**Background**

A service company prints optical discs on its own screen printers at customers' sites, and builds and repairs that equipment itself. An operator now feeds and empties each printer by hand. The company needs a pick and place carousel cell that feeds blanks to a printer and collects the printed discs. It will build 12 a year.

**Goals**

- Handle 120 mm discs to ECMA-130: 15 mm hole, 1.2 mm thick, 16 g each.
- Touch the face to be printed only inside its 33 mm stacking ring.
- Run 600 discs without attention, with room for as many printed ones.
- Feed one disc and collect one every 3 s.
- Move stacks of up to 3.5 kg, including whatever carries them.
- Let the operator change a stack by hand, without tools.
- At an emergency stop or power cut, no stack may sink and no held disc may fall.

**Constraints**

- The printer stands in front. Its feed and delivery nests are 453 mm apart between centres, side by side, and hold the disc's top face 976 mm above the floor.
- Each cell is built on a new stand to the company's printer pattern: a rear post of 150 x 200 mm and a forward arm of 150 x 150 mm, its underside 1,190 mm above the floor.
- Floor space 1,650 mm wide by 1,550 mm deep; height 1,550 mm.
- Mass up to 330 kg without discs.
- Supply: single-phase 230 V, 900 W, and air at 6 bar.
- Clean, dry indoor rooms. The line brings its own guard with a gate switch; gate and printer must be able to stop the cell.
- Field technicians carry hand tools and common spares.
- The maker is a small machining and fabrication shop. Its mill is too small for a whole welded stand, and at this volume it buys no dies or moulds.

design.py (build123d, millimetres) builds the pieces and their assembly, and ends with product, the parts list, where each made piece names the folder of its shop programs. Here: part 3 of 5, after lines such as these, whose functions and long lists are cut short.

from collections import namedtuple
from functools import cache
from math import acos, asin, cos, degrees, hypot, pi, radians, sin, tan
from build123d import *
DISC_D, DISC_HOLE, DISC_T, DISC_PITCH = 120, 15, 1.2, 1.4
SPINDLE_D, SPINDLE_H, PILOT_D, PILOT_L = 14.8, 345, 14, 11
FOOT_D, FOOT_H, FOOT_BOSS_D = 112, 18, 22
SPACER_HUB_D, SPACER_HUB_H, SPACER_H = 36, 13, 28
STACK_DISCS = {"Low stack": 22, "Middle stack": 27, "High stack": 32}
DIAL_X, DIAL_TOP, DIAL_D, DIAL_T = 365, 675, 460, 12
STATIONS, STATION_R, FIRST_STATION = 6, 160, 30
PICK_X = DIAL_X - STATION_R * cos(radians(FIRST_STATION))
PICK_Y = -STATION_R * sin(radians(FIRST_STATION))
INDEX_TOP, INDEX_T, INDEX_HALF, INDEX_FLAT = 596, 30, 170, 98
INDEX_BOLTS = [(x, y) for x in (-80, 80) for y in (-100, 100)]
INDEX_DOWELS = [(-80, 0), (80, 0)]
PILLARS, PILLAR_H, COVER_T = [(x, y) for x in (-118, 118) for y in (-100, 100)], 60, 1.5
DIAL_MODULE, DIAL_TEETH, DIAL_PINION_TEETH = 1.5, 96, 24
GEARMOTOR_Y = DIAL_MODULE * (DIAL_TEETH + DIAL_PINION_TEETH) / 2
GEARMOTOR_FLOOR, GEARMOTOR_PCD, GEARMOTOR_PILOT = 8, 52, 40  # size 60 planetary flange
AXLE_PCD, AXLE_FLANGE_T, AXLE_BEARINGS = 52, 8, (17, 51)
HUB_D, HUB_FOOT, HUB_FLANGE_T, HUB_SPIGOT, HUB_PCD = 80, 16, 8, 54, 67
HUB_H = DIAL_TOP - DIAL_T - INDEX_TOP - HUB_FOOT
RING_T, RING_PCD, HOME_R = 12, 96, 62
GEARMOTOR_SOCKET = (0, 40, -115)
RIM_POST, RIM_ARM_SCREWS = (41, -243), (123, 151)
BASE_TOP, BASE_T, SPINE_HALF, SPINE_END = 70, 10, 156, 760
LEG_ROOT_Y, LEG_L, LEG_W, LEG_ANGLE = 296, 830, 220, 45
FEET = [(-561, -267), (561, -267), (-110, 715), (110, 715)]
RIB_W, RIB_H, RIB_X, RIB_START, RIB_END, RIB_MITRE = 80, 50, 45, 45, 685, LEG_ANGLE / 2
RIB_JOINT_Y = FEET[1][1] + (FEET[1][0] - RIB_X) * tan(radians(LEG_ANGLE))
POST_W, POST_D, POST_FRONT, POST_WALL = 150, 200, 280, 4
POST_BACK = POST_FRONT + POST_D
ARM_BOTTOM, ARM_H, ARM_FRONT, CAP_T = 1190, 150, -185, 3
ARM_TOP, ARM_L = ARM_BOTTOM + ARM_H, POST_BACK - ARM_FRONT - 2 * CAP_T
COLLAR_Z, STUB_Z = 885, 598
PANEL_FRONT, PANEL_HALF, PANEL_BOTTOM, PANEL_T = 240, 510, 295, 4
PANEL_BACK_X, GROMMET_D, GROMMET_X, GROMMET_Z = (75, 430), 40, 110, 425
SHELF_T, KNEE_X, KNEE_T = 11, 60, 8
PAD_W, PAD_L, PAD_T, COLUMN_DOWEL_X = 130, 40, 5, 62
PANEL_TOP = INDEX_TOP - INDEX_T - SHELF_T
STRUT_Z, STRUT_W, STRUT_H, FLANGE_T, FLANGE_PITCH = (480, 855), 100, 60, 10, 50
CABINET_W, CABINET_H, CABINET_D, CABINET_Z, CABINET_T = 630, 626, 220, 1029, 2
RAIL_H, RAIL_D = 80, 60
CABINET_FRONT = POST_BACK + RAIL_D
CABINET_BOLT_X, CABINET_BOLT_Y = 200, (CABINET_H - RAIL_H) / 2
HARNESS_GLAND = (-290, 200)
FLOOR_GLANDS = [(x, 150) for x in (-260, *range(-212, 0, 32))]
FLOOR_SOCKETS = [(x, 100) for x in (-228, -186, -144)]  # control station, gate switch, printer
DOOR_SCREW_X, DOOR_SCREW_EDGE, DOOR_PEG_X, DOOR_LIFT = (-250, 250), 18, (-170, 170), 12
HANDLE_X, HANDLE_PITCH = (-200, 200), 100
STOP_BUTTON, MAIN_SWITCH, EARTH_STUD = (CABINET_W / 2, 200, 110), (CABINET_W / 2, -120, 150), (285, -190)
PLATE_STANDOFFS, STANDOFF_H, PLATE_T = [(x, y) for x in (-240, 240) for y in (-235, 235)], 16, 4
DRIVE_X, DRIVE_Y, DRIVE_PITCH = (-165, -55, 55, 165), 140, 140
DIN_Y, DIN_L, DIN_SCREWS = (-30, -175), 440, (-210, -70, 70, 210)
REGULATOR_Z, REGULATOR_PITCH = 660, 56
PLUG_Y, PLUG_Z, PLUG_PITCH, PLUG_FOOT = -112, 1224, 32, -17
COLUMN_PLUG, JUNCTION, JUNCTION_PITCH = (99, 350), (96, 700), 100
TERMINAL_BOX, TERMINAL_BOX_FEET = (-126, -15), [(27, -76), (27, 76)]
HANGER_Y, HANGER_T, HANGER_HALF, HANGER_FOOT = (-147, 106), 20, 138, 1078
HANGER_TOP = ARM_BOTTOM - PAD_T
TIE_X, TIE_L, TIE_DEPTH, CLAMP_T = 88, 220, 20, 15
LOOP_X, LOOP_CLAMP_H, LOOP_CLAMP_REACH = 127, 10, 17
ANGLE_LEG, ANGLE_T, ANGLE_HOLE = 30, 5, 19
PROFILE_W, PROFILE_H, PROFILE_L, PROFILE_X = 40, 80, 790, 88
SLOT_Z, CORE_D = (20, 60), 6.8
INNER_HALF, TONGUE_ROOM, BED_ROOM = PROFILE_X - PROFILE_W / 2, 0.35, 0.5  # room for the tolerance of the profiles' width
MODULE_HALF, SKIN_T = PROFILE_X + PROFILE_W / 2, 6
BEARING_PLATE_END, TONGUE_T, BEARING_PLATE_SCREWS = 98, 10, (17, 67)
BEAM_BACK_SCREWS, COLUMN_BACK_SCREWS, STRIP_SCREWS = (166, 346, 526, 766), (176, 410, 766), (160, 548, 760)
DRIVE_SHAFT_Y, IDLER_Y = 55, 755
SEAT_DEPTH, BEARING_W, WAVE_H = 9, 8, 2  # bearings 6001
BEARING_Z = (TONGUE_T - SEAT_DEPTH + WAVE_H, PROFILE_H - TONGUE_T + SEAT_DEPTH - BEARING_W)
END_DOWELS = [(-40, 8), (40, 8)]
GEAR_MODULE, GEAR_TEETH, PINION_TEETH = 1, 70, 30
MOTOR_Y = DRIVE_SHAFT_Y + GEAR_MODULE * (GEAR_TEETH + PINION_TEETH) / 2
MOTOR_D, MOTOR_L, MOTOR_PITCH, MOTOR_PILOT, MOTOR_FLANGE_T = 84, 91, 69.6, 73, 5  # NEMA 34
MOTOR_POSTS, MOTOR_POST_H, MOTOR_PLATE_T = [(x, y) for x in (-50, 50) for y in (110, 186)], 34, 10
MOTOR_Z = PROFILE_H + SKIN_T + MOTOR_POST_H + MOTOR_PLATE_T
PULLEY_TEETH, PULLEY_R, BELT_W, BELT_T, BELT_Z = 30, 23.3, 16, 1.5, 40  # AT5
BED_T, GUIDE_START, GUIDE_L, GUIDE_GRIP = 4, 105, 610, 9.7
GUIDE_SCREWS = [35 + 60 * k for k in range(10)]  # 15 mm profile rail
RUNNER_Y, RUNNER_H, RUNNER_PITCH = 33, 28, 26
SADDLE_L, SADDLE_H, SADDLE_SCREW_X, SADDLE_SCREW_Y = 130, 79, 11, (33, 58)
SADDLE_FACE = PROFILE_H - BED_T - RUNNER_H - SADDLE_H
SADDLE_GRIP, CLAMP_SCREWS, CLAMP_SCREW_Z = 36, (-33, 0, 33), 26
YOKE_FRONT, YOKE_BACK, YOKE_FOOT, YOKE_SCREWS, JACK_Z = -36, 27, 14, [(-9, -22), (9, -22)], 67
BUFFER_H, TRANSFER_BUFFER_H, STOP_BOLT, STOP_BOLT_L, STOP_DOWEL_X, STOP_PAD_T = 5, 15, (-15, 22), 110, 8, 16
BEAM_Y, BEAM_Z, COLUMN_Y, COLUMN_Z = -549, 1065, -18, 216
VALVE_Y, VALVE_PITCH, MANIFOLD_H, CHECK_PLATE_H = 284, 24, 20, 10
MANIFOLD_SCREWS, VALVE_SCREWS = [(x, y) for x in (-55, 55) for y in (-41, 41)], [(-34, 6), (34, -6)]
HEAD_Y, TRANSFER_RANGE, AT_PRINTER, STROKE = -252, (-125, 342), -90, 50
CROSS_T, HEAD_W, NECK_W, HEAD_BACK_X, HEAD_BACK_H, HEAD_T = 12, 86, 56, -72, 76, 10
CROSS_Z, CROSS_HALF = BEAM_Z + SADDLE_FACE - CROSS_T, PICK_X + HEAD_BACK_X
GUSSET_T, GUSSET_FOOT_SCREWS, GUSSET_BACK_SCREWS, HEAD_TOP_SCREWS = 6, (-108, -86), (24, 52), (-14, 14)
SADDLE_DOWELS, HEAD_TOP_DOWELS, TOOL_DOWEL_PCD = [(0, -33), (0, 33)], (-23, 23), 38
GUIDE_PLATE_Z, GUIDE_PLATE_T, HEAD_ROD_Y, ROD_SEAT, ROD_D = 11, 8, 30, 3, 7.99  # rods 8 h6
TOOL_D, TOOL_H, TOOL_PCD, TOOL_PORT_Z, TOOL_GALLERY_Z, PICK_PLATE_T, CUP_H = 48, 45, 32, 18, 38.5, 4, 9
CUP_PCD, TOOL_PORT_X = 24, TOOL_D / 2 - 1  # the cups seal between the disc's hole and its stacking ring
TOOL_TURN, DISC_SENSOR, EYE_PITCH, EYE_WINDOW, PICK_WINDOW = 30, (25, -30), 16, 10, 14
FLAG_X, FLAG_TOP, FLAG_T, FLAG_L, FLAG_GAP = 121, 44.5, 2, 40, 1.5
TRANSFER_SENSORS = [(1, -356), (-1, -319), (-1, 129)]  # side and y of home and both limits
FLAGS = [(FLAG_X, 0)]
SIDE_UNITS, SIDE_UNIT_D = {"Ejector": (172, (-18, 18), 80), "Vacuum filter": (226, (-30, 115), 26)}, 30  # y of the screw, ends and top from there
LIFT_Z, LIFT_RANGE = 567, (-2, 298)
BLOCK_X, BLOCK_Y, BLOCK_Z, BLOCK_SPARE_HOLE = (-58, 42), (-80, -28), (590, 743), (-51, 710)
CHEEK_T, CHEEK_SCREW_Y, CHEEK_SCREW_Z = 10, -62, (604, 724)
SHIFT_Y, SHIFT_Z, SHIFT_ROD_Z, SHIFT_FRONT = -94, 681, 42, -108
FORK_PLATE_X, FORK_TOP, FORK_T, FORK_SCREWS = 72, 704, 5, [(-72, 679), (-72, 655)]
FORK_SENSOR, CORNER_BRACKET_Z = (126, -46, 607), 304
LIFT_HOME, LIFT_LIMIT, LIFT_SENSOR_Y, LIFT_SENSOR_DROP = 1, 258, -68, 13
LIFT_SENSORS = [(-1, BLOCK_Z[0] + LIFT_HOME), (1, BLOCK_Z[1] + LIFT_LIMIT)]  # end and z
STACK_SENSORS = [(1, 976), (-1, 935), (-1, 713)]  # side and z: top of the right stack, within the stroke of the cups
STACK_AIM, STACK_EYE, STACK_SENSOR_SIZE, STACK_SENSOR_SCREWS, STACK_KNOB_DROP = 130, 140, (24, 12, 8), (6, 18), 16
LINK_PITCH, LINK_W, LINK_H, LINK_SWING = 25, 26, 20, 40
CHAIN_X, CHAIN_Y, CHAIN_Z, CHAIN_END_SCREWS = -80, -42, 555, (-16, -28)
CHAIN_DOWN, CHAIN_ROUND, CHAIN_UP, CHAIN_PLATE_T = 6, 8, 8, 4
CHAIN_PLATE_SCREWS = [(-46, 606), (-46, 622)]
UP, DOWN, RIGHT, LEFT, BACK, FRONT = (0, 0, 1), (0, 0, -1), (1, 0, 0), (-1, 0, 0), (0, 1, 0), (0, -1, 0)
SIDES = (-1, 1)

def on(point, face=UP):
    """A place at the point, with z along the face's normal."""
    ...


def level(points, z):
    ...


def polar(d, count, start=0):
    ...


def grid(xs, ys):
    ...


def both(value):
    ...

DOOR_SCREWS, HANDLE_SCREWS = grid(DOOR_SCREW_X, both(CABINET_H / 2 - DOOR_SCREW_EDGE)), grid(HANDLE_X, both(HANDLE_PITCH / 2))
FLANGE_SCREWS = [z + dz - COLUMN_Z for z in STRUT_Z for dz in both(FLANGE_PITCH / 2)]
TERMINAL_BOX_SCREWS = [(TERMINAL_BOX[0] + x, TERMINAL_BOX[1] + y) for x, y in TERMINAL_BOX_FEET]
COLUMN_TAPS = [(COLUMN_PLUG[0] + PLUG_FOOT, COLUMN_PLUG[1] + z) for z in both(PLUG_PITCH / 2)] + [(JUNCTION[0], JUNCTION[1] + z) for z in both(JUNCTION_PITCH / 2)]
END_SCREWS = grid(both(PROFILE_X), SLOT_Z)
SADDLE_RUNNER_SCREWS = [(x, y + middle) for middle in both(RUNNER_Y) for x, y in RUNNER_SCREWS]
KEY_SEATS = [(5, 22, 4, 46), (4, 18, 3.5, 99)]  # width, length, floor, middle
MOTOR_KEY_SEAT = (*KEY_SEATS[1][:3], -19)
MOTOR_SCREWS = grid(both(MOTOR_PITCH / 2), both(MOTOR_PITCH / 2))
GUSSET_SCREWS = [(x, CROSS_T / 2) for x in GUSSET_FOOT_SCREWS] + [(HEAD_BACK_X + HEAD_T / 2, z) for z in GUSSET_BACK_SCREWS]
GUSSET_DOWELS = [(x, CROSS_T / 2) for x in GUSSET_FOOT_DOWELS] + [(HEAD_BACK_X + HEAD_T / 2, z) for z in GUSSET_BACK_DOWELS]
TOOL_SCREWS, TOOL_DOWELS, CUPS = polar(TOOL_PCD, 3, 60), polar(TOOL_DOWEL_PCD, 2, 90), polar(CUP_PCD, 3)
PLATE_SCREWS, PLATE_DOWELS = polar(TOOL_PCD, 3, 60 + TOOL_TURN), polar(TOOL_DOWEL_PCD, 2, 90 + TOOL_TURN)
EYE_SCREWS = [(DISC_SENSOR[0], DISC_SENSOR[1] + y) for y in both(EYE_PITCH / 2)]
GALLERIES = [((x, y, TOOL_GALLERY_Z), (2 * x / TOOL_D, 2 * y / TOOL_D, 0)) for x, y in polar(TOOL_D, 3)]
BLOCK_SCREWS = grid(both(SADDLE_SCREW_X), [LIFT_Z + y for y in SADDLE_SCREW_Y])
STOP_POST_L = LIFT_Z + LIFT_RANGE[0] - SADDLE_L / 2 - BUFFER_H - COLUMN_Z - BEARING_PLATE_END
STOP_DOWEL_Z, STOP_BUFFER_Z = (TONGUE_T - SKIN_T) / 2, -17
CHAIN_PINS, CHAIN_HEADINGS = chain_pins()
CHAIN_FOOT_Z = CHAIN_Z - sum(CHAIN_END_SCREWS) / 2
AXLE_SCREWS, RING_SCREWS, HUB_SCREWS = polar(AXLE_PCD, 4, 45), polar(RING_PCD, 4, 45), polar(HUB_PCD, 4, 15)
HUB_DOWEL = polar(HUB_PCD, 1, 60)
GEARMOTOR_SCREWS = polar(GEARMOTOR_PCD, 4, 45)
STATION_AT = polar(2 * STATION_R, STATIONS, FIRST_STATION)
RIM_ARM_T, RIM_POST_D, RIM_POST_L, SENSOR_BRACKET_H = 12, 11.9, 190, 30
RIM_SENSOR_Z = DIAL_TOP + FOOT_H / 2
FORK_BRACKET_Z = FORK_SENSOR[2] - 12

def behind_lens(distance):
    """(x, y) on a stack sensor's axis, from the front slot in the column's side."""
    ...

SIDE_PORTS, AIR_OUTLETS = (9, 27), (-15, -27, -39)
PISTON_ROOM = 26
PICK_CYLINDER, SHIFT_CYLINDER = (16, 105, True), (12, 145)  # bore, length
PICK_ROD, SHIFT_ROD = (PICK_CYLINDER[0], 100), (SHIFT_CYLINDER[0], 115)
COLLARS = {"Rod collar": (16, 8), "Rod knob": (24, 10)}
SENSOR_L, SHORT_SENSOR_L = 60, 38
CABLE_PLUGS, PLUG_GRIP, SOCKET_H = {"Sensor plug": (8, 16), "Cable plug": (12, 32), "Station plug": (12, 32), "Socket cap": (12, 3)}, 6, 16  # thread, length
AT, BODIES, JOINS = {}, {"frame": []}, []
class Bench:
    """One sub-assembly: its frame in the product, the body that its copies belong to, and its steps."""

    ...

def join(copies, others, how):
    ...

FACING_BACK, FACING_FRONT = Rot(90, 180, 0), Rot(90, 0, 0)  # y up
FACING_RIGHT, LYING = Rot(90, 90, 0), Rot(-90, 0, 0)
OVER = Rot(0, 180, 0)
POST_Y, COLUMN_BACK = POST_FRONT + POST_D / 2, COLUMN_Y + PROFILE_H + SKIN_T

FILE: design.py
def build_stand(cell):
    base = cell.put("Base plate", Pos(0, 0, BASE_TOP - BASE_T))
    underside = BASE_TOP - BASE_T
    for side, (x, y) in zip(SIDES, FEET):
        hand, z = LYING * Rot(0, 0, 90 + 90 * side), underside - RIB_H / 2
        leg = cell.put("Leg rib", Pos(x, y, z) * Rot(0, 0, side * LEG_ANGLE) * Pos(0, RIB_START, 0) * hand, DOWN)
        spine = cell.put("Spine rib", Pos(side * RIB_X, RIB_JOINT_Y, z) * hand, DOWN)
        join(join(leg, spine, "weld") + spine, base, "weld")
    skids = [Pos(SPINE_HALF - 16, 505, underside - 50) * FACING_FRONT, Pos(16 - SPINE_HALF, 265, underside - 50) * FACING_BACK]
    join(cell.put("Skid", skids, DOWN), base, "weld")
    post = join(cell.put("Post", Pos(0, POST_Y, BASE_TOP), UP), base, "weld")
    panel = join(cell.put("Cross panel", Pos(0, PANEL_FRONT, PANEL_BOTTOM) * FACING_BACK, FRONT), post, "weld")
    backs = [Pos(0, POST_FRONT + PANEL_T, GROMMET_Z) * FACING_FRONT, Pos(0, POST_FRONT, GROMMET_Z) * FACING_BACK]
    join(cell.put("Panel back", backs, BACK, 220), panel, "weld")
    struts = join(cell.put("Column strut", [Pos(0, POST_FRONT, z) * FACING_FRONT for z in STRUT_Z], FRONT), post, "weld")
    join(cell.put("Column flange", [Pos(0, COLUMN_BACK + FLANGE_T, z) * FACING_FRONT for z in STRUT_Z], FRONT), struts, "weld")
    join(cell.put("Post collar", Pos(0, POST_Y, COLLAR_Z), UP, 320), post, "weld")
    join(cell.put("Cable stub", Pos(0, POST_BACK, STUB_Z) * LYING, BACK), post, "weld")
    knees = [Pos(x + dx - KNEE_T / 2, PANEL_FRONT, PANEL_TOP) * FACING_RIGHT for dx in both(KNEE_X) for x in both(DIAL_X)]
    knees = join(cell.put("Knee", knees, FRONT), panel, "weld")
    join(knees, cell.put("Shelf", [Pos(x, 0, PANEL_TOP) for x in both(DIAL_X)], UP), "weld")
    middle = ARM_BOTTOM + ARM_H / 2
    arm = join(cell.put("Arm", Pos(0, ARM_FRONT + CAP_T, middle) * LYING, UP), post, "weld")
    join(cell.put("Arm pad", [Pos(0, y, ARM_BOTTOM) * OVER for y in HANGER_Y], DOWN), arm, "weld")
    for y, way in ((ARM_FRONT, FRONT), (POST_BACK - CAP_T, BACK)):
        cap = join(cell.put("Arm cap", Pos(0, y, middle) * LYING, way), arm, "weld")
    heights = [CABINET_Z + z for z in both(CABINET_BOLT_Y)]
    rails = join(cell.put("Cabinet rail", [Pos(0, POST_BACK + RAIL_D / 2, z) * Rot(0, 90, 0) for z in heights], BACK), post + cap, "weld")
    for side in SIDES:
        ends = [Pos(side * (CABINET_W / 2 - RAIL_D / 2 - CAP_T), POST_BACK + RAIL_D / 2, z) * Rot(0, 0, side * 45) * FACING_FRONT for z in heights]
        join(cell.put("Rail cap", ends, (side, 0, 0)), rails, "weld")
    cell.screw("Nut M16", level(FEET, underside), DOWN)
    cell.screw("Grommet", [(x, PANEL_FRONT + PANEL_T, GROMMET_Z) for x in both(DIAL_X)], FRONT)
    cell.screw("Grommet", [(-GROMMET_X, POST_FRONT, GROMMET_Z)], BACK)
    cell.put("Levelling foot", [Pos(x, y, 0) for x, y in FEET], DOWN, 90)


CABINET_FRAME = Pos(0, CABINET_FRONT, CABINET_Z) * FACING_BACK
PLATE_TOP, END_CLAMP = STANDOFF_H + PLATE_T, (9.5, 50, 35)
DIN_DEVICES = {"Controller": (0, -110, (170, 90, 75)), "Safety relay": (0, 0, (45, 100, 115)), "Terminal strip": (0, 110, (170, 60, 50)),
               "Motor supply": (1, -130, (110, 125, 150)), "Control supply": (1, -30, (40, 125, 115)), "Contactor": (1, 35, (45, 80, 90)),
               "Brake relay": (1, 124, (15.5, 80, 70)), "Circuit breaker": (1, 160, (36, 85, 75))}  # rail, x, size
CONTACTOR_PITCH = 50


def build_earth_stud(bench, turns):
    """Through a masked spot of the sheet, whose inner face is z = 0, with a lug at each angle, each under a nut of its own."""
    bench.put("Earth stud", Pos(0, 0, -CABINET_T) * OVER, DOWN, 20)
    z = 0
    for piece, height, turn in [("Lock washer", 0.7, 0), ("Thin nut M6", 3, 0), *(row for turn in turns for row in (("Earth lug", 1, turn), ("Thin nut M6", 3, 0)))]:
        bench.put(piece, Pos(0, 0, z) * Rot(0, 0, turn), UP, 20)
        z += height


def build_cabinet(cell):
    box = cell.aside("cabinet", CABINET_FRAME)
    shell = box.put("Cabinet shell", Location())
    ends = {"Cabinet floor": Pos(0, -CABINET_H / 2, CABINET_T) * FACING_BACK, "Cabinet roof": Pos(0, CABINET_H / 2, CABINET_T) * FACING_FRONT}
    for side, (piece, place) in zip(SIDES, ends.items()):
        bench = box.aside(piece.split()[1])
        end = join(bench.put(piece, place), shell, "weld")
        nuts = [(x, side * (CABINET_H / 2 - DOOR_SCREW_EDGE), CABINET_D - 2 * CABINET_T) for x in DOOR_SCREW_X + DOOR_PEG_X * (side > 0)]
        join(bench.screw("Clinch nut", nuts, DOWN, 230), end, "press")
        box.fit(bench, UP, 230)
    join(box.put("Standoff", [Pos(x, y, 0) for x, y in PLATE_STANDOFFS], DOWN, 20), shell, "press")
    bolts = grid(both(CABINET_BOLT_X), both(CABINET_BOLT_Y))
    join(cell.within(CABINET_FRAME).screw("Rivet nut", level(bolts, 0), UP), ["Cabinet rail-1", "Cabinet rail-2"], "crimp")
    cell.fit(box, BACK, 100)
    box = cell.within(CABINET_FRAME)
    box.screw("Bonding washer", level(bolts, CABINET_T), UP)  # they bite through the paint and earth the stand
    box.screw("Cap screw M8x16", level(bolts, CABINET_T + 0.8), UP)
    for piece, (x, y, z) in (("Stop button", STOP_BUTTON), ("Main switch", MAIN_SWITCH)):
        box.screw(piece, [(x, y, z)], RIGHT, 60)
        box.screw("Switch nut", [(x - CABINET_T, y, z)], LEFT, 60)
    build_earth_stud(box.within(Pos(*EARTH_STUD, CABINET_T)), (180, 0))
    box.screw("Harness gland", level([HARNESS_GLAND], 0), DOWN)
    box.screw("Harness gland nut", level([HARNESS_GLAND], CABINET_T), UP)
    floor = box.within(ends["Cabinet floor"])
    floor.screw("Gland", level(FLOOR_GLANDS, 0), DOWN)
    floor.screw("Panel socket", level(FLOOR_SOCKETS, 0), DOWN)
    floor.screw("Gland nut", level(FLOOR_GLANDS + FLOOR_SOCKETS, CABINET_T), UP)

    plate = box.aside("control gear", Pos(0, 0, PLATE_TOP))
    plate.put("Mounting plate", Pos(0, 0, -PLATE_T))
    rails = plate.put("DIN rail", [Pos(0, y, 0) for y in DIN_Y], UP)
    plate.screw("Cap screw M4x6", level(grid(DIN_SCREWS, DIN_Y), 1), UP)
    stops = [(x + side * (size[0] + END_CLAMP[0]) / 2, rail, "End clamp") for piece, (rail, x, size) in DIN_DEVICES.items() if "supply" in piece for side in SIDES]
    devices = [(x + dx, rail, piece) for piece, (rail, x, _) in DIN_DEVICES.items() for dx in ((0, CONTACTOR_PITCH) if piece == "Contactor" else (0,))]
    for x, rail, piece in sorted(devices + stops):  # they also snap on and off from the front
        join(plate.put(piece, Pos(x, DIN_Y[rail], 0), RIGHT, DIN_L), [rails[rail]], "clamp")
    plate.put("Stepper drive", [Pos(x, DRIVE_Y, 0) for x in DRIVE_X], UP)
    plate.screw("Cap screw M4x8", level(grid(DRIVE_X, [DRIVE_Y + y for y in both(DRIVE_PITCH / 2)]), 4), UP)
    box.fit(plate, UP, 230)
    box.screw("Button screw M5x10", level(PLATE_STANDOFFS, PLATE_TOP), UP)

    door = box.aside("door", Pos(0, 0, CABINET_D))
    door.put("Cabinet door", Pos(0, 0, -CABINET_T))
    build_earth_stud(door.within(Pos(*EARTH_STUD, -CABINET_T) * OVER), (0,))
    door.put("Door handle", [Pos(x, 0, 0) for x in HANDLE_X], UP)
    door.screw("Button screw M5x10", level(HANDLE_SCREWS, -CABINET_T), DOWN)
    box.screw("Door peg", [(x, CABINET_H / 2 - DOOR_SCREW_EDGE, CABINET_D - CABINET_T) for x in DOOR_PEG_X], UP)
    box.fit(door, path=[[0, 0, DOOR_LIFT], [0, 80, 0]])
    box.screw("Button screw M5x10", level(DOOR_SCREWS, CABINET_D), UP)


def build_profile(module, side, back_screws, side_nuts):
    """A profile with its slot nuts slid in; side_nuts: (y, z) of those in its outer face."""
    bench = module.aside("right profile" if side > 0 else "left profile")
    x = side * PROFILE_X
    bench.put("Profile", Pos(x, 0, PROFILE_H / 2) * LYING)
    nuts = [Pos(x, y, PROFILE_H) for y in (*BEARING_PLATE_SCREWS, *back_screws)]
    nuts += [Pos(x, y, 0) * OVER for y in (*BEARING_PLATE_SCREWS, *STRIP_SCREWS)]
    nuts += [Pos(side * MODULE_HALF, y, z) * Rot(0, side * 90, 0) for y, z in side_nuts]
    bench.put("Slot nut", nuts, BACK, PROFILE_L)
    return bench


def build_bearing_plate(module, name, place):
    bench = module.aside(name)
    plate = bench.put("Bearing plate", place)
    bench.within(place).dowel("6x16", level(END_DOWELS, SKIN_T + TONGUE_T), UP, 8, plate)
    return bench, plate

def build_module(module, back_piece, back_screws, flange_screws, side_nuts, saddle_y, carriage, rear_bell, upright=False):
    shaft, idler, rotor = (f"{module.name} {part}" for part in ("shaft", "idler", "rotor"))
    top, bed = PROFILE_H + SKIN_T, PROFILE_H - BED_T

    wheel = module.aside("idler wheel", Pos(0, IDLER_Y, BELT_Z))
    pulley = wheel.put("Idler pulley", Location(), body=idler)
    rings = wheel.bearing(6001, Pos(0, 0, -10), DOWN, "frame", idler)
    wheel.put("Idler spacer", Pos(0, 0, -2), UP, 20)
    rings += wheel.bearing(6001, Pos(0, 0, 2), UP, "frame", idler)
    join(rings[1::2], pulley, "press")
    wheel.put("Idler spacer", Pos(0, 0, 10), UP, 20)
    wheel.put("Idler spacer", Pos(0, 0, -14), DOWN, 20)
    tensioner = module.aside("tensioner", Pos(0, IDLER_Y, 0))
    yoke = tensioner.put("Idler yoke", FACING_RIGHT)
    tensioner.fit(wheel, BACK, 60)
    join(tensioner.put("Idler axle", Pos(0, 0, YOKE_FOOT), DOWN, 65), yoke, "press")
    tensioner.screw("Buffer" if upright else "Transfer buffer", [(0, YOKE_FRONT, BELT_Z)], FRONT)

    module.put(back_piece, Pos(0, 0, PROFILE_H))
    module.put("Motor post", [Pos(x, y, top) for x, y in MOTOR_POSTS], UP)
    module.screw("Sunk screw M6x16", level(MOTOR_POSTS, PROFILE_H), DOWN)
    module.put("Rail bed", Pos(INNER_HALF - BED_ROOM, GUIDE_START + GUIDE_L, PROFILE_H) * Rot(90, 0, 180), DOWN)
    module.put("Guide rail", Pos(0, GUIDE_START, bed) * OVER, DOWN, 80)
    module.screw("Cap screw M4x18", [(0, GUIDE_START + y, bed - GUIDE_GRIP) for y in GUIDE_SCREWS], DOWN)
    module.put("Runner block", [Pos(0, saddle_y + y, bed) * OVER for y in both(RUNNER_Y)], BACK, 520, carriage)
    module.put("Saddle", Pos(0, saddle_y, SADDLE_FACE), DOWN, 80, carriage)
    module.screw("Cap screw M4x40", [(x, saddle_y + y, SADDLE_FACE + SADDLE_H - SADDLE_GRIP) for x, y in SADDLE_RUNNER_SCREWS], DOWN, 90, carriage)
    module.fit(tensioner, DOWN, 80)
    module.screw("Cap screw M6x16", [(x, IDLER_Y + y, top) for x, y in YOKE_SCREWS], UP)
    module.fit(build_profile(module, 1, (*back_screws, *flange_screws), side_nuts[1]), RIGHT, 60)
    module.screw("Sunk screw M6x16", level(grid([PROFILE_X], back_screws), top), UP)
    module.fit(build_bearing_plate(module, "fixed side", Pos(0, 0, top) * OVER)[0], UP, 60)
    module.screw("Sunk screw M6x16", level(grid([PROFILE_X], BEARING_PLATE_SCREWS), top), UP)

    drive = module.aside("drive shaft", Pos(0, DRIVE_SHAFT_Y, 0) * Rot(0, 0, 90), shaft)
    spindle = drive.put("Drive shaft", Location())
    drive.put("Pulley key", Pos(KEY_SEATS[0][2], 0, KEY_SEATS[0][3]), RIGHT, 15)
    drive.put("Drive pulley", Pos(0, 0, BELT_Z), UP, 90)
    drive.screw("Set screw M5x10", [(0, 6.99 + 10, BELT_Z + 16)], BACK)
    rings = drive.bearing(6001, Pos(0, 0, BEARING_Z[1]), UP, shaft, "frame") + drive.bearing(6001, Pos(0, 0, BEARING_Z[0]), DOWN, shaft, "frame")
    join(rings[::2], spindle, "press")
    module.fit(drive, DOWN, 120)
    module.step(module.place("Belt", Pos(0, DRIVE_SHAFT_Y, BELT_Z)), in_place="threaded")
    module.put("Belt clamp", Pos(-PULLEY_R - BELT_T - 6, saddle_y, CLAMP_SCREW_Z) * FACING_RIGHT, LEFT, 60, carriage)
    module.screw("Cap screw M5x16", [(-PULLEY_R - BELT_T - 6, saddle_y + y, CLAMP_SCREW_Z) for y in CLAMP_SCREWS], LEFT, body=carriage)
    module.fit(build_profile(module, -1, (*back_screws, *flange_screws), side_nuts[-1]), LEFT, 60)
    module.screw("Sunk screw M6x16", level(grid([-PROFILE_X], (*BEARING_PLATE_SCREWS, *back_screws)), top), UP)
    module.put("Drive end plate", FACING_FRONT, DOWN, 90)
    module.screw("Cap screw M8x25", [(x, -SKIN_T, z) for x, z in END_SCREWS], FRONT)
    foot, plate = build_bearing_plate(module, "floating side", Pos(0, 0, -SKIN_T))
    foot.put("Wave washer", Pos(0, DRIVE_SHAFT_Y, BEARING_Z[0] - WAVE_H), UP, 20)  # takes up the profiles' tolerance; a plain ring of the fitted height
    if upright:
        dowels = foot.dowel("6x20", [(x, BEARING_PLATE_END, STOP_DOWEL_Z) for x in both(STOP_DOWEL_X)], BACK, 10, plate)
        join(dowels, foot.put("Stop post", Pos(0, BEARING_PLATE_END, 0), BACK), "press")
        foot.screw("Buffer", [(0, BEARING_PLATE_END + STOP_POST_L, STOP_BUFFER_Z)], BACK)
    module.fit(foot, DOWN, 60)
    module.screw("Sunk screw M6x16", level(grid(both(PROFILE_X), BEARING_PLATE_SCREWS), -SKIN_T), DOWN)
    module.put("Cover strip", [Pos(PROFILE_X, 0, -SKIN_T), Pos(-PROFILE_X, 0, 0) * OVER], DOWN)
    module.screw("Button screw M6x16", level(grid(both(PROFILE_X), STRIP_SCREWS), -SKIN_T), DOWN)
    module.screw("Thin nut M6", [(0, IDLER_Y + YOKE_BACK, JACK_Z)], BACK)
    module.put("Idler end plate", Pos(0, PROFILE_L + SKIN_T, 0) * FACING_FRONT, BACK)
    module.screw("Button screw M8x25", [(x, PROFILE_L + SKIN_T, z) for x, z in END_SCREWS], BACK)
    module.screw("Belt tension screw", [(0, PROFILE_L + SKIN_T, JACK_Z)], BACK)

    drive = module.within(Pos(0, DRIVE_SHAFT_Y, 0) * Rot(0, 0, 90), shaft)
    drive.put("Gear key", Pos(KEY_SEATS[1][2], 0, KEY_SEATS[1][3]), RIGHT, 15)
    drive.put("Drive gear", Pos(0, 0, top + 5), UP)
    drive.screw("Set screw M5x16", [(0, 5.99 + 16, top + 10)], BACK)
    module.put("Motor plate", Pos(0, MOTOR_Y, MOTOR_Z - MOTOR_PLATE_T), UP)
    module.screw("Cap screw M6x20", level(MOTOR_POSTS, MOTOR_Z), UP)
    motor, mesh = module.aside("motor", Pos(0, MOTOR_Y, MOTOR_Z)), Rot(0, 0, 180 / PINION_TEETH - 90)
    motor.step([copy for piece in ("Motor flange", "Motor stator", rear_bell) for copy in motor.place(piece, Location())] + motor.place("Motor rotor", mesh, rotor))
    motor.within(mesh, rotor).put("Gear key", Pos(MOTOR_KEY_SEAT[2], 0, MOTOR_KEY_SEAT[3]), RIGHT, 15)
    pinion = motor.within(mesh * Pos(0, 0, -29), rotor)
    pinion.put("Motor pinion", Location(), DOWN, 30)
    pinion.screw("Set screw M5x8", [(0, 5.99 + 8, 15)], BACK)
    module.fit(motor, UP, 60)
    module.screw("Cap screw M5x16", [(x, MOTOR_Y + y, MOTOR_Z + MOTOR_FLANGE_T) for x, y in MOTOR_SCREWS], UP)


REED_Z = (PISTON_ROOM + 5, PISTON_ROOM + STROKE + 3)  # over the piston's magnet at each end of the stroke
LEAD_TIE_Z = PICK_CYLINDER[1] - 4


def build_cylinder(bench, name, rod_z, moves):
    """Screws a cylinder in along the bench's z, and straps its reed switches on."""
    body = bench.place(f"{name} cylinder", Location())
    bench.step(body + bench.place(f"{name} piston rod", Pos(0, 0, rod_z), moves), UP, 100)
    places = [Pos(0, 0, z) * Rot(0, 0, -90) for z in REED_Z]
    switches = bench.put(f"{name} reed switch", places, RIGHT, 20)
    bands = bench.step(bench.place(f"{name} switch band", places), in_place="tied")
    join(join(bands, body, "tie"), switches, "tie")  # each band is drawn tight by a screw of its own


def build_collar(bench, piece, y, z, travel, body):
    d, width = COLLARS[piece]
    length = (d - 8) // 2
    bench.put(piece, Pos(0, y, z), UP, travel, body)
    bench.screw(f"Set screw M4x{length}", [(ROD_D / 2 + length, y, z + width / 2)], RIGHT, 20, body)


COLUMN_FRAME, BEAM_FRAME = Pos(0, COLUMN_Y, COLUMN_Z) * FACING_BACK, Pos(0, BEAM_Y, BEAM_Z)
SHIFT_FRAME = Pos(BLOCK_X[1], SHIFT_Y, SHIFT_Z) * Rot(90, -90, 0)  # x to the front, y up, z to the left
STACK_LEDGE = STACK_SENSOR_SIZE[2] / 2 + 3


def build_stack_sensor(cell, side, z):
    """On the left the same bracket and sensor are turned over."""
    eye = cell.aside(f"stack sensor at {z}", Pos(side * MODULE_HALF, COLUMN_Y + SLOT_Z[0], z) * Rot(0, 90 - 90 * side, 0))
    eye.put("Stack bracket", Pos(0, 0, STACK_LEDGE) * LYING)
    eye.put("Stack sensor", Pos(*behind_lens(0), 0) * Rot(0, 0, STACK_AIM), DOWN)
    eye.screw("Cap screw M3x10", level(map(behind_lens, STACK_SENSOR_SCREWS), STACK_LEDGE), UP)
    cell.fit(eye, (side, 0, 0), 20)
    cell.within(eye.frame).screw("Knob" if side > 0 else "Button screw M6x12", [(3, 0, STACK_LEDGE - STACK_KNOB_DROP)], RIGHT, 20)


def build_lift(cell):
    column = cell.aside("lift", COLUMN_FRAME)
    screws = [(1, FORK_BRACKET_Z - 14), (-1, CHAIN_FOOT_Z), *((-1, z - end * LIFT_SENSOR_DROP) for end, z in LIFT_SENSORS),
              *((side, z + side * (STACK_LEDGE - STACK_KNOB_DROP)) for side, z in STACK_SENSORS)]
    side_nuts = {-side: [(z - COLUMN_Z, SLOT_Z[0]) for at, z in screws if at == side] for side in SIDES}
    side_nuts[-1] += grid([CORNER_BRACKET_Z - COLUMN_Z], SLOT_Z)
    build_module(column, "Column back", COLUMN_BACK_SCREWS, FLANGE_SCREWS, side_nuts, LIFT_Z - COLUMN_Z, "lift carriage", "Motor brake", upright=True)
    cell.dowel("8x20", [(COLUMN_DOWEL_X, COLUMN_BACK, z) for z in STRUT_Z], FRONT, FLANGE_T, ["Column flange-1", "Column flange-2"])
    cell.fit(column, FRONT, 250)
    cell.within(COLUMN_FRAME).screw("Cap screw M6x25", level(grid(both(PROFILE_X), FLANGE_SCREWS), PROFILE_H + SKIN_T + FLANGE_T), UP)

    carriage = cell.aside("fork carriage", body="lift carriage")
    carriage.put("Lift block", Pos(0, BLOCK_Y[1], SHIFT_Z) * FACING_FRONT)
    carriage.put("Chain plate", Pos(0, BLOCK_Y[0], SHIFT_Z) * FACING_FRONT, FRONT)
    carriage.screw("Cap screw M4x12", [(x, BLOCK_Y[0] - CHAIN_PLATE_T, z) for x, z in CHAIN_PLATE_SCREWS], FRONT)
    slide = carriage.within(SHIFT_FRAME)
    cheek = slide.put("Lift cheek", OVER, DOWN)
    carriage.screw("Cap screw M6x20", [(BLOCK_X[1] + CHEEK_T, CHEEK_SCREW_Y, z) for z in CHEEK_SCREW_Z], RIGHT)
    join(slide.screw("Guide bush", [(0, y, -CHEEK_T) for y in both(SHIFT_ROD_Z)], DOWN), cheek, "press")
    plate = BLOCK_X[1] - FORK_PLATE_X
    for piece, y in zip(("Guide rod", "Long guide rod"), both(SHIFT_ROD_Z)):
        slide.put(piece, Pos(0, y, plate - ROD_SEAT), DOWN, 180, "fork")
        build_collar(slide, "Rod collar", y, STROKE, 30 if piece == "Guide rod" else 100, "fork")
    build_collar(slide, "Rod knob", SHIFT_ROD_Z, 127, 20, "fork")
    slide.put("Fork plate", Pos(0, 0, plate) * OVER, DOWN, body="fork")
    slide.screw("Cap screw M4x16", [(0, y, plate - CHEEK_T) for y in both(SHIFT_ROD_Z)], DOWN, body="fork")
    slide.put("Thin nut M6", Pos(0, 0, plate), RIGHT, 30, "fork")
    build_cylinder(slide, "Shift", PISTON_ROOM + STROKE - SHIFT_ROD[1], "fork")
    slide.put("Flow control", [Pos(9.5, 0, 7) * Rot(0, 90, -165), Pos(9.5, 0, SHIFT_CYLINDER[1] - 7) * Rot(0, 90, -90)], RIGHT)
    carriage.put("Fork", Pos(PICK_X - STROKE, PICK_Y, FORK_TOP) * Rot(180, 0, 0), RIGHT, body="fork")
    carriage.screw("Cap screw M6x12", [(FORK_PLATE_X + CHEEK_T + FORK_T, y, z) for y, z in FORK_SCREWS], RIGHT, body="fork")
    cell.fit(carriage, FRONT, 120)
    carriage = cell.within(Location(), "lift carriage")
    carriage.screw("Cap screw M6x35", [(x, BLOCK_Y[0] + 7, z) for x, z in BLOCK_SCREWS], FRONT, 60)

    cell.put("Chain foot", Pos(-MODULE_HALF - ANGLE_T, CHAIN_Y + LINK_H / 2, CHAIN_FOOT_Z), LEFT)
    cell.screw("Cap screw M6x16", [(-MODULE_HALF - ANGLE_T, COLUMN_Y + SLOT_Z[0], CHAIN_FOOT_Z)], LEFT)
    cell.put("Chain fixed end", Pos(CHAIN_X, *CHAIN_PINS[0]) * LYING, FRONT, 30)
    for k, heading in enumerate(CHAIN_HEADINGS):  # the chain comes with its links snapped together
        cell.step(cell.place("Chain link", Pos(CHAIN_X, *CHAIN_PINS[k]) * Rot(-90 - heading, 0, 0), f"chain link {k + 1}"), in_place="opened")
    cell.step(carriage.place("Chain moving end", Pos(CHAIN_X, *CHAIN_PINS[-1]) * FACING_BACK), in_place="opened")
    for bench, (y, z) in ((cell, CHAIN_PINS[0]), (carriage, CHAIN_PINS[-1])):
        bench.screw("Cap screw M4x8", [(CHAIN_X, y + LINK_H / 2 - 3, z - dz) for dz in CHAIN_END_SCREWS], FRONT, 15)

    for end, z in LIFT_SENSORS:
        slot = (COLUMN_Y + SLOT_Z[0], z - end * LIFT_SENSOR_DROP)
        cell.put("Home bracket", Pos(-MODULE_HALF - 3 * (end < 0), *slot) * FACING_RIGHT * Rot(90 + 90 * end, 0, 0), LEFT, 20)
        cell.screw("Button screw M6x12", [(-MODULE_HALF - 3, *slot)], LEFT)
        cell.screw("Proximity sensor", [(BLOCK_X[0] - 1, LIFT_SENSOR_Y, z)], LEFT, 60)
        cell.screw("Sensor nut", [(-MODULE_HALF - 3, LIFT_SENSOR_Y, z)], LEFT)
    cell.put("Corner bracket", Pos(MODULE_HALF + 3, COLUMN_Y - SKIN_T - 3, CORNER_BRACKET_Z) * Rot(0, 0, 90), RIGHT)
    cell.screw("Button screw M6x12", [(MODULE_HALF + 3, COLUMN_Y + y, CORNER_BRACKET_Z) for y in SLOT_Z], RIGHT)
    cell.put("Fork sensor bracket", Pos(MODULE_HALF, COLUMN_Y + SLOT_Z[0], FORK_BRACKET_Z) * LYING, RIGHT)
    cell.screw("Button screw M6x12", [(MODULE_HALF + 3, COLUMN_Y + SLOT_Z[0], FORK_BRACKET_Z - 14)], RIGHT)
    cell.screw("Short sensor", [FORK_SENSOR], DOWN)
    cell.screw("Sensor nut", [(*FORK_SENSOR[:2], FORK_BRACKET_Z - 3)], DOWN)
    for piece, (x, z), turn in (("Harness plug", COLUMN_PLUG, FACING_RIGHT), ("Junction box", JUNCTION, FACING_BACK)):
        cell.put(piece, Pos(x, COLUMN_BACK, z) * turn, BACK)
    cell.screw("Cap screw M4x8", [(x, COLUMN_BACK + 4, z) for x, z in COLUMN_TAPS], BACK, 80)
    for side, z in STACK_SENSORS:
        build_stack_sensor(cell, side, z)


NEXT_STACK = "High stack"  # one index short of the lift


def build_dial(cell, name, x, stacks):
    """stacks: the stack on each station, or None where the spindle is out."""
    table = cell.within(Pos(x, 0, INDEX_TOP))
    unit = table.aside(f"{name} table")
    plate = unit.put("Index plate", Location())
    join(unit.put("Dowel 8x20", [Pos(px, py, -INDEX_T - 9) for px, py in INDEX_DOWELS], DOWN), plate, "press")
    unit.put("Dial axle", Location(), UP)
    unit.screw("Cap screw M6x20", level(AXLE_SCREWS, AXLE_FLANGE_T), UP)
    unit.screw("Proximity sensor", [(0, -HOME_R, HUB_FOOT - 1)], DOWN, 60)
    unit.screw("Sensor nut", [(0, -HOME_R, 0)], UP)
    table.fit(unit, UP, 60)
    table.screw("Cap screw M8x40", level(INDEX_BOLTS, 0), UP)
    drive = table.within(Pos(0, GEARMOTOR_Y, -GEARMOTOR_FLOOR))
    mesh = Rot(0, 0, 180 / DIAL_PINION_TEETH - 90)
    drive.step(drive.place("Gearmotor", Location()) + drive.place("Gearmotor shaft", mesh, f"{name} pinion"), DOWN, 140)
    drive.screw("Cap screw M5x16", level(GEARMOTOR_SCREWS, GEARMOTOR_FLOOR), UP)
    drive.screw("Cable plug", [GEARMOTOR_SOCKET], BACK, 15)
    table.screw("Sensor plug", [(0, -HOME_R, HUB_FOOT - 1 - SENSOR_L)], DOWN, 15)
    pinion = drive.within(mesh * Pos(0, 0, 18), f"{name} pinion")
    pinion.put("Dial pinion", Location(), UP)
    pinion.screw("Set screw M5x8", [(0, 6.99 + 8, 6)], BACK)

    rotor = table.aside(f"{name} hub", body=name)
    hub = rotor.put("Dial hub", Pos(0, 0, HUB_FOOT))
    rings = rotor.bearing(6005, Pos(0, 0, AXLE_BEARINGS[0]), DOWN, "frame", name)
    rotor.put("Bearing spacer", Pos(0, 0, AXLE_BEARINGS[0] + 12), UP, body="frame")
    rings += rotor.bearing(6005, Pos(0, 0, AXLE_BEARINGS[1]), UP, "frame", name)
    join(rings[1::2], hub, "press")
    gear = rotor.put("Dial gear", Pos(0, 0, HUB_FOOT + HUB_FLANGE_T), UP)
    rotor.screw("Cap screw M5x20", level(RING_SCREWS, HUB_FOOT + HUB_FLANGE_T + RING_T), UP)
    join(rotor.put("Dowel 6x20", Pos(0, -HOME_R, HUB_FOOT), UP), gear, "press")
    join(rotor.put("Dowel 6x20", Pos(*HUB_DOWEL[0], HUB_FOOT + HUB_H - 10), UP), hub, "press")
    table.fit(rotor, UP, 80)
    table.put("Axle washer", Pos(0, 0, AXLE_BEARINGS[1] + 12), UP)
    table.screw("Cap screw M8x16", [(0, 0, AXLE_BEARINGS[1] + 16)], UP)
    table.screw("Pillar", level(PILLARS, 0), UP)
    cover = table.put("Index cover", Pos(0, 0, PILLAR_H + COVER_T) * OVER, UP, 100)
    table.screw("Button screw M5x10", level(PILLARS, PILLAR_H + COVER_T), UP)
    join(table.put("Felt ring", Pos(0, 0, PILLAR_H + COVER_T), UP), cover, "glue")
    dial = cell.within(Pos(x, 0, DIAL_TOP), name)
    disc = dial.put("Dial", Pos(0, 0, -DIAL_T), UP, 25)
    dial.screw("Cap screw M6x25", level(HUB_SCREWS, 0), UP)
    for k, ((sx, sy), stack) in enumerate(zip(STATION_AT, stacks)):
        if stack:
            spindle = dial.aside(f"{name} spindle {k + 1}", Pos(sx, sy, 0))
            foot = join(spindle.put("Spindle base", Location()), disc, "rests")
            join(spindle.put("Spindle", Location(), UP), foot, "press")
            dial.fit(spindle, UP, 20)
        if stack in STACK_DISCS:
            load = dial.within(Pos(sx, sy, FOOT_H), "stack" if stack == NEXT_STACK else name)
            spacer = load.put("Stack spacer", Location(), UP, SPINDLE_H)
            if load.body == name:
                join(spacer, foot, "rests")
            pile = join(load.put(stack, Pos(0, 0, SPACER_H), UP, SPINDLE_H), spacer, "rests")
            join(load.put("Disc", Pos(0, 0, SPACER_H + STACK_DISCS[stack] * DISC_PITCH), UP, SPINDLE_H), pile, "rests")


def build_rim_sensor(cell):
    mount = cell.aside("spindle sensor", Pos(DIAL_X + RIM_POST[0], RIM_POST[1], PANEL_TOP))
    height = RIM_SENSOR_Z - PANEL_TOP
    mount.put("Rim arm", Pos(0, 0, -RIM_ARM_T))
    mount.put("Rim post", Location(), UP)
    mount.screw("Cap screw M6x20", [(0, 0, -RIM_ARM_T)], DOWN)
    mount.put("Rim clamp", Pos(0, 0, height), UP, 80)
    mount.screw("Set screw M5x8", [(0, -RIM_POST_D / 2 - 8, height)], FRONT)
    mount.screw("Short sensor", [(-RIM_POST[0], 25, height)], FRONT)
    mount.screw("Sensor nut", [(-RIM_POST[0], 10, height)], BACK)
    mount.screw("Sensor plug", [(-RIM_POST[0], 25 - SHORT_SENSOR_L, height)], FRONT, 15)
    cell.fit(mount, FRONT, 200)
    cell.within(mount.frame).screw("Cap screw M6x20", [(0, y, -RIM_ARM_T) for y in RIM_ARM_SCREWS], DOWN)


def head_frame(side):
    return Pos(side * PICK_X, HEAD_Y, CROSS_Z) * Rot(0, 0, 90 - 90 * side)


def build_head(cell, name, side):
    mount = cell.within(head_frame(side), "transfer carriage")
    top, guide_top, tool_z = HEAD_BACK_H + HEAD_T, GUIDE_PLATE_Z + GUIDE_PLATE_T, GUIDE_PLATE_Z - TOOL_H
    slider = mount.aside(f"{name} slider", body=name)
    slider.put("Guide plate", Pos(0, 0, GUIDE_PLATE_Z))
    slider.put("Guide rod", [Pos(0, y, guide_top - ROD_SEAT) for y in both(HEAD_ROD_Y)], UP)
    slider.screw("Cap screw M4x12", [(0, y, GUIDE_PLATE_Z) for y in both(HEAD_ROD_Y)], DOWN)
    slider.put("Photo sensor", Pos(*DISC_SENSOR, guide_top), UP)
    slider.screw("Cap screw M3x16", level(EYE_SCREWS, GUIDE_PLATE_Z), DOWN)
    tool = slider.within(Pos(0, 0, tool_z) * Rot(0, 0, TOOL_TURN))
    tool.dowel("4x16", level(TOOL_DOWELS, TOOL_H), UP, 8, tool.put("Pick tool", Location(), DOWN))
    slider.screw("Cap screw M4x16", level(PLATE_SCREWS, guide_top), UP)
    for mouth, face in GALLERIES:
        tool.screw("Gallery plug", [mouth], face, 10)  # set in thread sealant
    tool.screw("Fitting", [(TOOL_PORT_X, 0, TOOL_PORT_Z)], RIGHT)
    slider.put("Pick plate", Pos(0, 0, tool_z - PICK_PLATE_T), DOWN)
    tool.screw("Sunk screw M4x12", level(TOOL_SCREWS, -PICK_PLATE_T), DOWN)
    tool.screw("Vacuum cup", level(CUPS, 0), DOWN)

    head = mount.aside(name)
    plate = head.put("Cylinder plate", Pos(0, 0, HEAD_BACK_H))
    join(head.screw("Guide bush", [(0, y, top) for y in both(HEAD_ROD_Y)], UP), plate, "press")
    back = head.put("Head back", Pos(HEAD_BACK_X, 0, 0) * FACING_RIGHT, DOWN)
    head.dowel("4x16", [(HEAD_BACK_X + HEAD_T / 2, y, HEAD_BACK_H) for y in HEAD_TOP_DOWELS], UP, 10, back)
    head.screw("Cap screw M5x20", [(HEAD_BACK_X + HEAD_T / 2, y, top) for y in HEAD_TOP_SCREWS], UP)
    head.fit(slider, DOWN, 130)
    for y in both(HEAD_ROD_Y):
        build_collar(head, "Rod collar", y, 117, 20, name)
    head.put("Thin nut M6", Pos(0, 0, guide_top), UP, 20, name)
    cylinder = head.within(Pos(0, 0, top))
    build_cylinder(cylinder, "Pick", PISTON_ROOM - PICK_ROD[1], name)
    join(cylinder.step(cylinder.place("Lead tie", Pos(0, 0, LEAD_TIE_Z)), in_place="tied"), [f"Pick cylinder-{len(AT['Pick cylinder'])}"], "tie")
    cylinder.put("Flow control", Pos(9.5, 0, 7) * Rot(0, 90, 90), RIGHT)
    cylinder.put("Flow control", Pos(0, 0, PICK_CYLINDER[1]) * Rot(0, 0, -55 if side > 0 else 15), UP)
    for face in SIDES:
        mount.dowel("4x16", [(x, face * NECK_W / 2, z) for x, z in GUSSET_DOWELS[:2]], (0, face, 0), 10, ["Cross plate-1"])
        mount.put("Head gusset", Pos(0, face * (NECK_W + GUSSET_T) / 2 + GUSSET_T / 2, 0) * FACING_FRONT, (0, face, 0))
        seat = NECK_W / 2 + GUSSET_T
        if side < 0 and face < 0:
            mount.put("Limit flag", Pos(0, -seat, 0) * FACING_FRONT, FRONT)
            seat += FLAG_T
        mount.screw("Cap screw M5x16", [(x, face * seat, z) for x, z in GUSSET_SCREWS[:2]], (0, face, 0))
    mount.fit(head, RIGHT, 40)
    for face in SIDES:
        mount.dowel("4x16", [(x, face * NECK_W / 2, z) for x, z in GUSSET_DOWELS[2:]], (0, face, 0), 10, back)
        mount.screw("Cap screw M5x16", [(x, face * (NECK_W / 2 + GUSSET_T), z) for x, z in GUSSET_SCREWS[2:]], (0, face, 0))


ANGLE_SCREW_Y = [y - HANGER_T / 2 - ANGLE_HOLE for y in HANGER_Y]
BEAM_TOP = BEAM_Z + PROFILE_H + SKIN_T
VALVE_FRAME = Pos(0, BEAM_Y + VALVE_Y, BEAM_TOP + MANIFOLD_H)


def build_beam(cell):
    beam = cell.aside("transfer", BEAM_FRAME)
    side_nuts = {side: grid([y - BEAM_Y for y in ANGLE_SCREW_Y], SLOT_Z) + [(y - BEAM_Y, SLOT_Z[0]) for y, *_ in SIDE_UNITS.values()]
                 + [(y - BEAM_Y, SLOT_Z[1]) for at, y in TRANSFER_SENSORS if at == side] for side in SIDES}
    build_module(beam, "Beam back", BEAM_BACK_SCREWS, (), side_nuts, HEAD_Y - BEAM_Y, "transfer carriage", "Motor cap")
    nose = HEAD_Y - BEAM_Y - SADDLE_L / 2
    beam.screw("Transfer buffer", [(STOP_BOLT[0], nose, STOP_BOLT[1])], FRONT, 15, "transfer carriage")
    beam.screw("Nut M10", [(STOP_BOLT[0], -SKIN_T, STOP_BOLT[1])], FRONT)
    beam.screw("Stop bolt", [(STOP_BOLT[0], nose + TRANSFER_RANGE[0] - TRANSFER_BUFFER_H - STOP_BOLT_L, STOP_BOLT[1])], FRONT, 125)

    outside = beam.within(BEAM_FRAME.inverse())
    heights = [BEAM_Z + z for z in SLOT_Z]
    for side in SIDES:
        face, x = (side, 0, 0), side * MODULE_HALF
        outside.put("Beam angle", [Pos(x, y - HANGER_T / 2, HANGER_FOOT) * Rot(0, 0, 225 + 45 * side) for y in HANGER_Y], face)
        outside.screw("Cap screw M6x16", [(x + side * ANGLE_T, y, z) for y in ANGLE_SCREW_Y for z in heights], face)
        for piece, (y, ends, top) in SIDE_UNITS.items():
            unit = outside.within(Pos(min(x, x + side * SIDE_UNIT_D), y, heights[0]))
            unit.put(piece, Location(), face)
            outside.screw("Cap screw M6x40", [(x + side * SIDE_UNIT_D, y, heights[0])], face, 60)
            unit.screw("Fitting", [(SIDE_UNIT_D / 2, ends[0] + dy, top) for dy in SIDE_PORTS], UP)
    for side, y in TRANSFER_SENSORS:
        mount = outside.within(Pos(side * MODULE_HALF, y, heights[1] - SENSOR_BRACKET_H) * Rot(0, 0, 90 - 90 * side))
        mount.put("Sensor bracket", FACING_FRONT, RIGHT)
        mount.screw("Button screw M6x12", [(3, 0, SENSOR_BRACKET_H)], RIGHT)
        mount.screw("Proximity sensor", [(FLAG_X - MODULE_HALF, 0, CROSS_Z + FLAG_TOP + FLAG_GAP - heights[1] + SENSOR_BRACKET_H)], UP)
        mount.screw("Sensor nut", [(FLAG_X - MODULE_HALF, 0, 0)], DOWN)
    hangers = outside.put("Hanger", [Pos(0, y + HANGER_T / 2, HANGER_TOP) * FACING_FRONT for y in HANGER_Y], UP, 120)
    outside.dowel("6x20", [(0, y, HANGER_TOP) for y in HANGER_Y], UP, 10, hangers)
    outside.put("Loop clamp", [Pos(side * LOOP_X, HANGER_Y[0], HANGER_TOP) * Rot(0, 0, 90 - 90 * side) for side in SIDES], UP)
    outside.screw("Button screw M5x10", [(x, HANGER_Y[0], HANGER_TOP + 2) for x in both(LOOP_X - LOOP_CLAMP_REACH)], UP)
    outside.screw("Cap screw M6x16", [(x, y - HANGER_T / 2 - ANGLE_T, z) for y in HANGER_Y for x, z in grid(both(MODULE_HALF + ANGLE_HOLE), heights)], FRONT)
    outside.put("Terminal box", Pos(*TERMINAL_BOX, BEAM_TOP), UP)
    outside.screw("Cap screw M4x8", level(TERMINAL_BOX_SCREWS, BEAM_TOP + 4), UP)
    valves = outside.within(VALVE_FRAME)
    valves.put("Valve manifold", Pos(0, 0, -MANIFOLD_H), UP)
    valves.screw("Cap screw M4x25", level(MANIFOLD_SCREWS, 0), UP)
    valves.screw("Fitting", [(80, 0, -MANIFOLD_H / 2)], RIGHT)
    valves.screw("Silencer", [(-80, y, -MANIFOLD_H / 2) for y in both(VALVE_PITCH)], LEFT)
    for k in (-1, 0, 1):
        valve = valves.within(Pos(0, k * VALVE_PITCH, 0))
        valve.put("Check plate", Location(), UP)
        valve.step(valve.place("Valve", Location()) + valve.place("Valve coil", [Rot(0, 0, a) * Pos(50, 0, 0) for a in (0, 180)]), UP)
        valve.screw("Cap screw M3x40", level(VALVE_SCREWS, 35), UP)
    for k, piece in enumerate(("Fitting", "Elbow", "Elbow"), -1):
        valves.put(piece, [Pos(side * 14, k * VALVE_PITCH, 35) * Rot(0, 0, 90 - 35 * side * (k == 0)) for side in SIDES], UP)
    cell.fit(beam, path=[[0, 0, -12], [0, -500, 0]])

    ties = grid(both(TIE_X), HANGER_Y)
    cell.screw("Tie rod", level(ties, HANGER_TOP - TIE_DEPTH + TIE_L), UP)
    cell.put("Clamp bar", [Pos(0, y, ARM_TOP) for y in HANGER_Y], UP)
    cell.screw("Locating screw", [(0, y, ARM_TOP + 45) for y in HANGER_Y], UP)
    cell.screw("Washer M12", level(ties + grid([0], HANGER_Y), ARM_TOP + CLAMP_T), UP)
    cell.screw("Nut M12", level(ties + grid([0], HANGER_Y), ARM_TOP + CLAMP_T + 2.5), UP)

    carriage = cell.aside("cross carriage", Pos(0, HEAD_Y, CROSS_Z), "transfer carriage")
    carriage.dowel("6x20", level(SADDLE_DOWELS, CROSS_T), UP, CROSS_T, carriage.put("Cross plate", Location()))
    carriage.screw("Thin nut M6", level(FLAGS, CROSS_T), UP)
    carriage.screw("Flag screw", level(FLAGS, FLAG_TOP - 6), UP)
    cell.fit(carriage, DOWN, 80)
    cell.within(carriage.frame, carriage.body).screw("Cap screw M6x16", level(grid(both(SADDLE_SCREW_X), both(SADDLE_SCREW_Y[0])), 6.5), DOWN)
    build_head(cell, "right head", 1)
    build_head(cell, "left head", -1)


BUNDLE_Z, RAIL_UNDERSIDE = 1164, CABINET_Z + CABINET_BOLT_Y - RAIL_H / 2
TRUNK_Y, RISER_Y, LOW_RUN_Z = 171, 316, 170
HARNESS_RUN = [(290, 600, 1229), (290, 457, 1229), (228, 497, 1251), (86, 497, 1251), (86, 488, BUNDLE_Z), (86, 294, BUNDLE_Z)]
RIGHT_LOOP = [(150, -268, 1338), (222, -268, 1320), (270, -242, 1253), (326, -235, 1175)]  # the part that travels with the carriage
LEFT_LOOP = [(-285, -272, 1348), (-350, -262, 1318), (-360, -255, 1250), (-363, -252, 1170)]
TIES = [  # what carries them, the leg of the bundle, and how far along it
    ("frame", HARNESS_RUN[1:3], 0.7), ("frame", HARNESS_RUN[3:5], 0.5), ("transfer carriage", RIGHT_LOOP[:2], 0.5), ("transfer carriage", LEFT_LOOP[:2], 0.5),
]
CLIPS = [  # what they stick to, its face, the way of the bundle, and where
    ("Post-1", RIGHT, BACK, [(POST_W / 2, y, BUNDLE_Z) for y in (300, 380, 450)]),
    ("Cabinet rail-2", DOWN, RIGHT, [(x, POST_BACK + 17, RAIL_UNDERSIDE) for x in (125, 195)]),
    ("Column strut-2", RIGHT, UP, [(STRUT_W / 2, TRUNK_Y, STRUT_Z[1])]),
    ("Post-1", LEFT, UP, [(-POST_W / 2, RISER_Y, z) for z in (780, 1000)]),
    ("Post-1", LEFT, BACK, [(-POST_W / 2, POST_Y, LOW_RUN_Z)]),
]

def build_services(cell):
    cell.put("Regulator", Pos(-POST_W / 2, POST_Y, REGULATOR_Z), LEFT)
    cell.screw("Cap screw M4x8", [(-POST_W / 2 - 3, POST_Y + y, REGULATOR_Z) for y in both(REGULATOR_PITCH / 2)], LEFT, 70)
    cell.screw("Fitting", [(x - POST_W / 2, POST_Y - 22, REGULATOR_Z) for x in AIR_OUTLETS], FRONT)
    cell.screw("Mains plug", [(FLOOR_GLANDS[0][0], 760, 18.25)], BACK)
    sockets = [(x, CABINET_FRONT + CABINET_T + y, CABINET_Z - CABINET_H / 2 - SOCKET_H) for x, y in FLOOR_SOCKETS]
    cell.screw("Station plug", sockets[:1], DOWN, 15)
    cell.screw("Socket cap", sockets[1:], DOWN, 15)  # until the line's gate and printer are plugged in
    cell.put("Control station", Pos(sockets[0][0], 560, 28) * Rot(0, 0, 180), LEFT)
    for body, (a, b), along in TIES:
        leg = Vector(b) - Vector(a)
        cell.step(cell.place("Cable tie", on(Vector(a) + leg * along, leg), body), in_place="tied")
    for host, face, along, points in CLIPS:
        join(cell.put("Cable clip", [Plane(origin=point, x_dir=along, z_dir=face).location for point in points], face, 220), [host], "glue")
    cell.put("Harness plug", Pos(POST_W / 2, PLUG_Y, PLUG_Z), RIGHT)
    cell.screw("Cap screw M4x8", [(POST_W / 2 + 4, PLUG_Y + y, PLUG_Z + PLUG_FOOT) for y in both(PLUG_PITCH / 2)], RIGHT)


cell = Bench("")
build_stand(cell)
build_cabinet(cell)
build_dial(cell, "right dial", DIAL_X, ["Low stack", "Low stack", "bare", "Low stack", "High stack", "Low stack"])
build_dial(cell, "left dial", -DIAL_X, ["Middle stack", "Middle stack", None, "Middle stack", "Middle stack", "Middle stack"])
build_rim_sensor(cell)
build_lift(cell)
build_beam(cell)
build_services(cell)


# ---------------------------------------------------------------- the product

STEEL, ALUMINIUM, EXTRUDED, WHITE = "mild steel S235", "aluminium 6061-T6", "aluminium 6063-T6", "#f2f0e8 paint"


def made(material, finish, *names):
    folders = {name: name.lower().replace(" ", "_") for name in names}
    return {name: {"folder": folder, "material": material, "finish": finish} for name, folder in folders.items()}


def standard(code, finish="zinc steel"):
    return {"bought": code, "finish": finish}


def bought(what, part, grams, finish, material="steel", **more):
    return {"bought": what, "grams": grams, "finish": finish, "material": material, **({"threads": part.threads} if part.threads else {}), **more}


MADE = {
    **made(STEEL, WHITE, "Base plate", "Leg rib", "Spine rib", "Post", "Post collar", "Arm", "Arm cap", "Cabinet rail", "Rail cap", "Cable stub",
           "Cross panel", "Panel back", "Knee", "Shelf", "Column strut", "Column flange", "Arm pad", "Rim arm"),
    **made("structural steel S355", WHITE, "Clamp bar"),
    **made(STEEL, "black paint", "Skid"),
    **made("steel DC01", WHITE, "Cabinet shell", "Cabinet roof", "Cabinet floor", "Cabinet door"),
    **made("steel DC01", "black paint", "Index cover"),
    **made("steel DC01", "blackened steel", "Limit flag"),
    **made("aluminium 5052-H32", "aluminium", "Mounting plate"),
    **made(ALUMINIUM, WHITE, "Hanger", "Beam back", "Column back", "Cover strip", "Rim clamp"),
    **made(EXTRUDED, WHITE, "Beam angle"),
    **made(EXTRUDED, "aluminium", "Profile", "Chain foot", "Sensor bracket", "Fork sensor bracket", "Stack bracket", "Corner bracket"),
    **made(EXTRUDED, "black anodised aluminium", "Rail bed"),
    **made(ALUMINIUM, "aluminium", "Bearing plate", "Drive end plate", "Idler end plate", "Saddle", "Belt clamp", "Motor plate", "Motor post",
           "Idler yoke", "Idler pulley", "Cross plate", "Head gusset", "Head back", "Cylinder plate", "Guide plate", "Pick tool", "Pick plate",
           "Lift block", "Lift cheek", "Fork plate", "Stop post", "Chain plate", "Dial hub", "Dial", "Spindle base", "Home bracket"),
    **made(ALUMINIUM, "#39425c paint", "Index plate"),
    **made("steel C45", "steel", "Drive shaft", "Dial axle", "Dial gear", "Idler spacer", "Bearing spacer", "Axle washer"),
    **made("stainless steel 303", "stainless steel", "Spindle", "Rim post"),
    **made(STEEL, "steel", "Fork"),
    **made("phosphor bronze", "bronze", "Guide bush"),
    **made("acetal (POM)", "black plastic", "Stack spacer"),
    **made("felt", "grey felt", "Felt ring"),
}


def on_tool(side, r, z):
    """A point at that radius toward a pick tool's port."""
    x, y = polar(2 * r, 1, TOOL_TURN)[0]
    return [side * (PICK_X + x), HEAD_Y + side * y, z]


def slide(name, on_body, moves, at, axis, span, **more):
    return {"name": name, "type": "slide", "on": on_body, "moves": moves, "at": list(at), "axis": list(axis), "range": list(span), **more}


def hinge(name, on_body, at, axis, **more):
    return {"name": name, "type": "hinge", "on": on_body, "moves": name, "at": list(at), "axis": list(axis), **more}


BEAM, COLUMN, CABINET = Bench("transfer", BEAM_FRAME), Bench("lift", COLUMN_FRAME), Bench("cabinet", CABINET_FRAME)
HEADS_UP, INDEX = {"right pick": STROKE, "left pick": STROKE}, 360 / STATIONS
FORK_GAP = DIAL_TOP + FOOT_H + SPACER_HUB_H - FORK_TOP
STACK_TOP = DIAL_TOP + FOOT_H + SPACER_H + STACK_DISCS[NEXT_STACK] * DISC_PITCH + DISC_T
TOOL_Z = CROSS_Z + GUIDE_PLATE_Z - TOOL_H
CUP_Z = TOOL_Z - PICK_PLATE_T - CUP_H
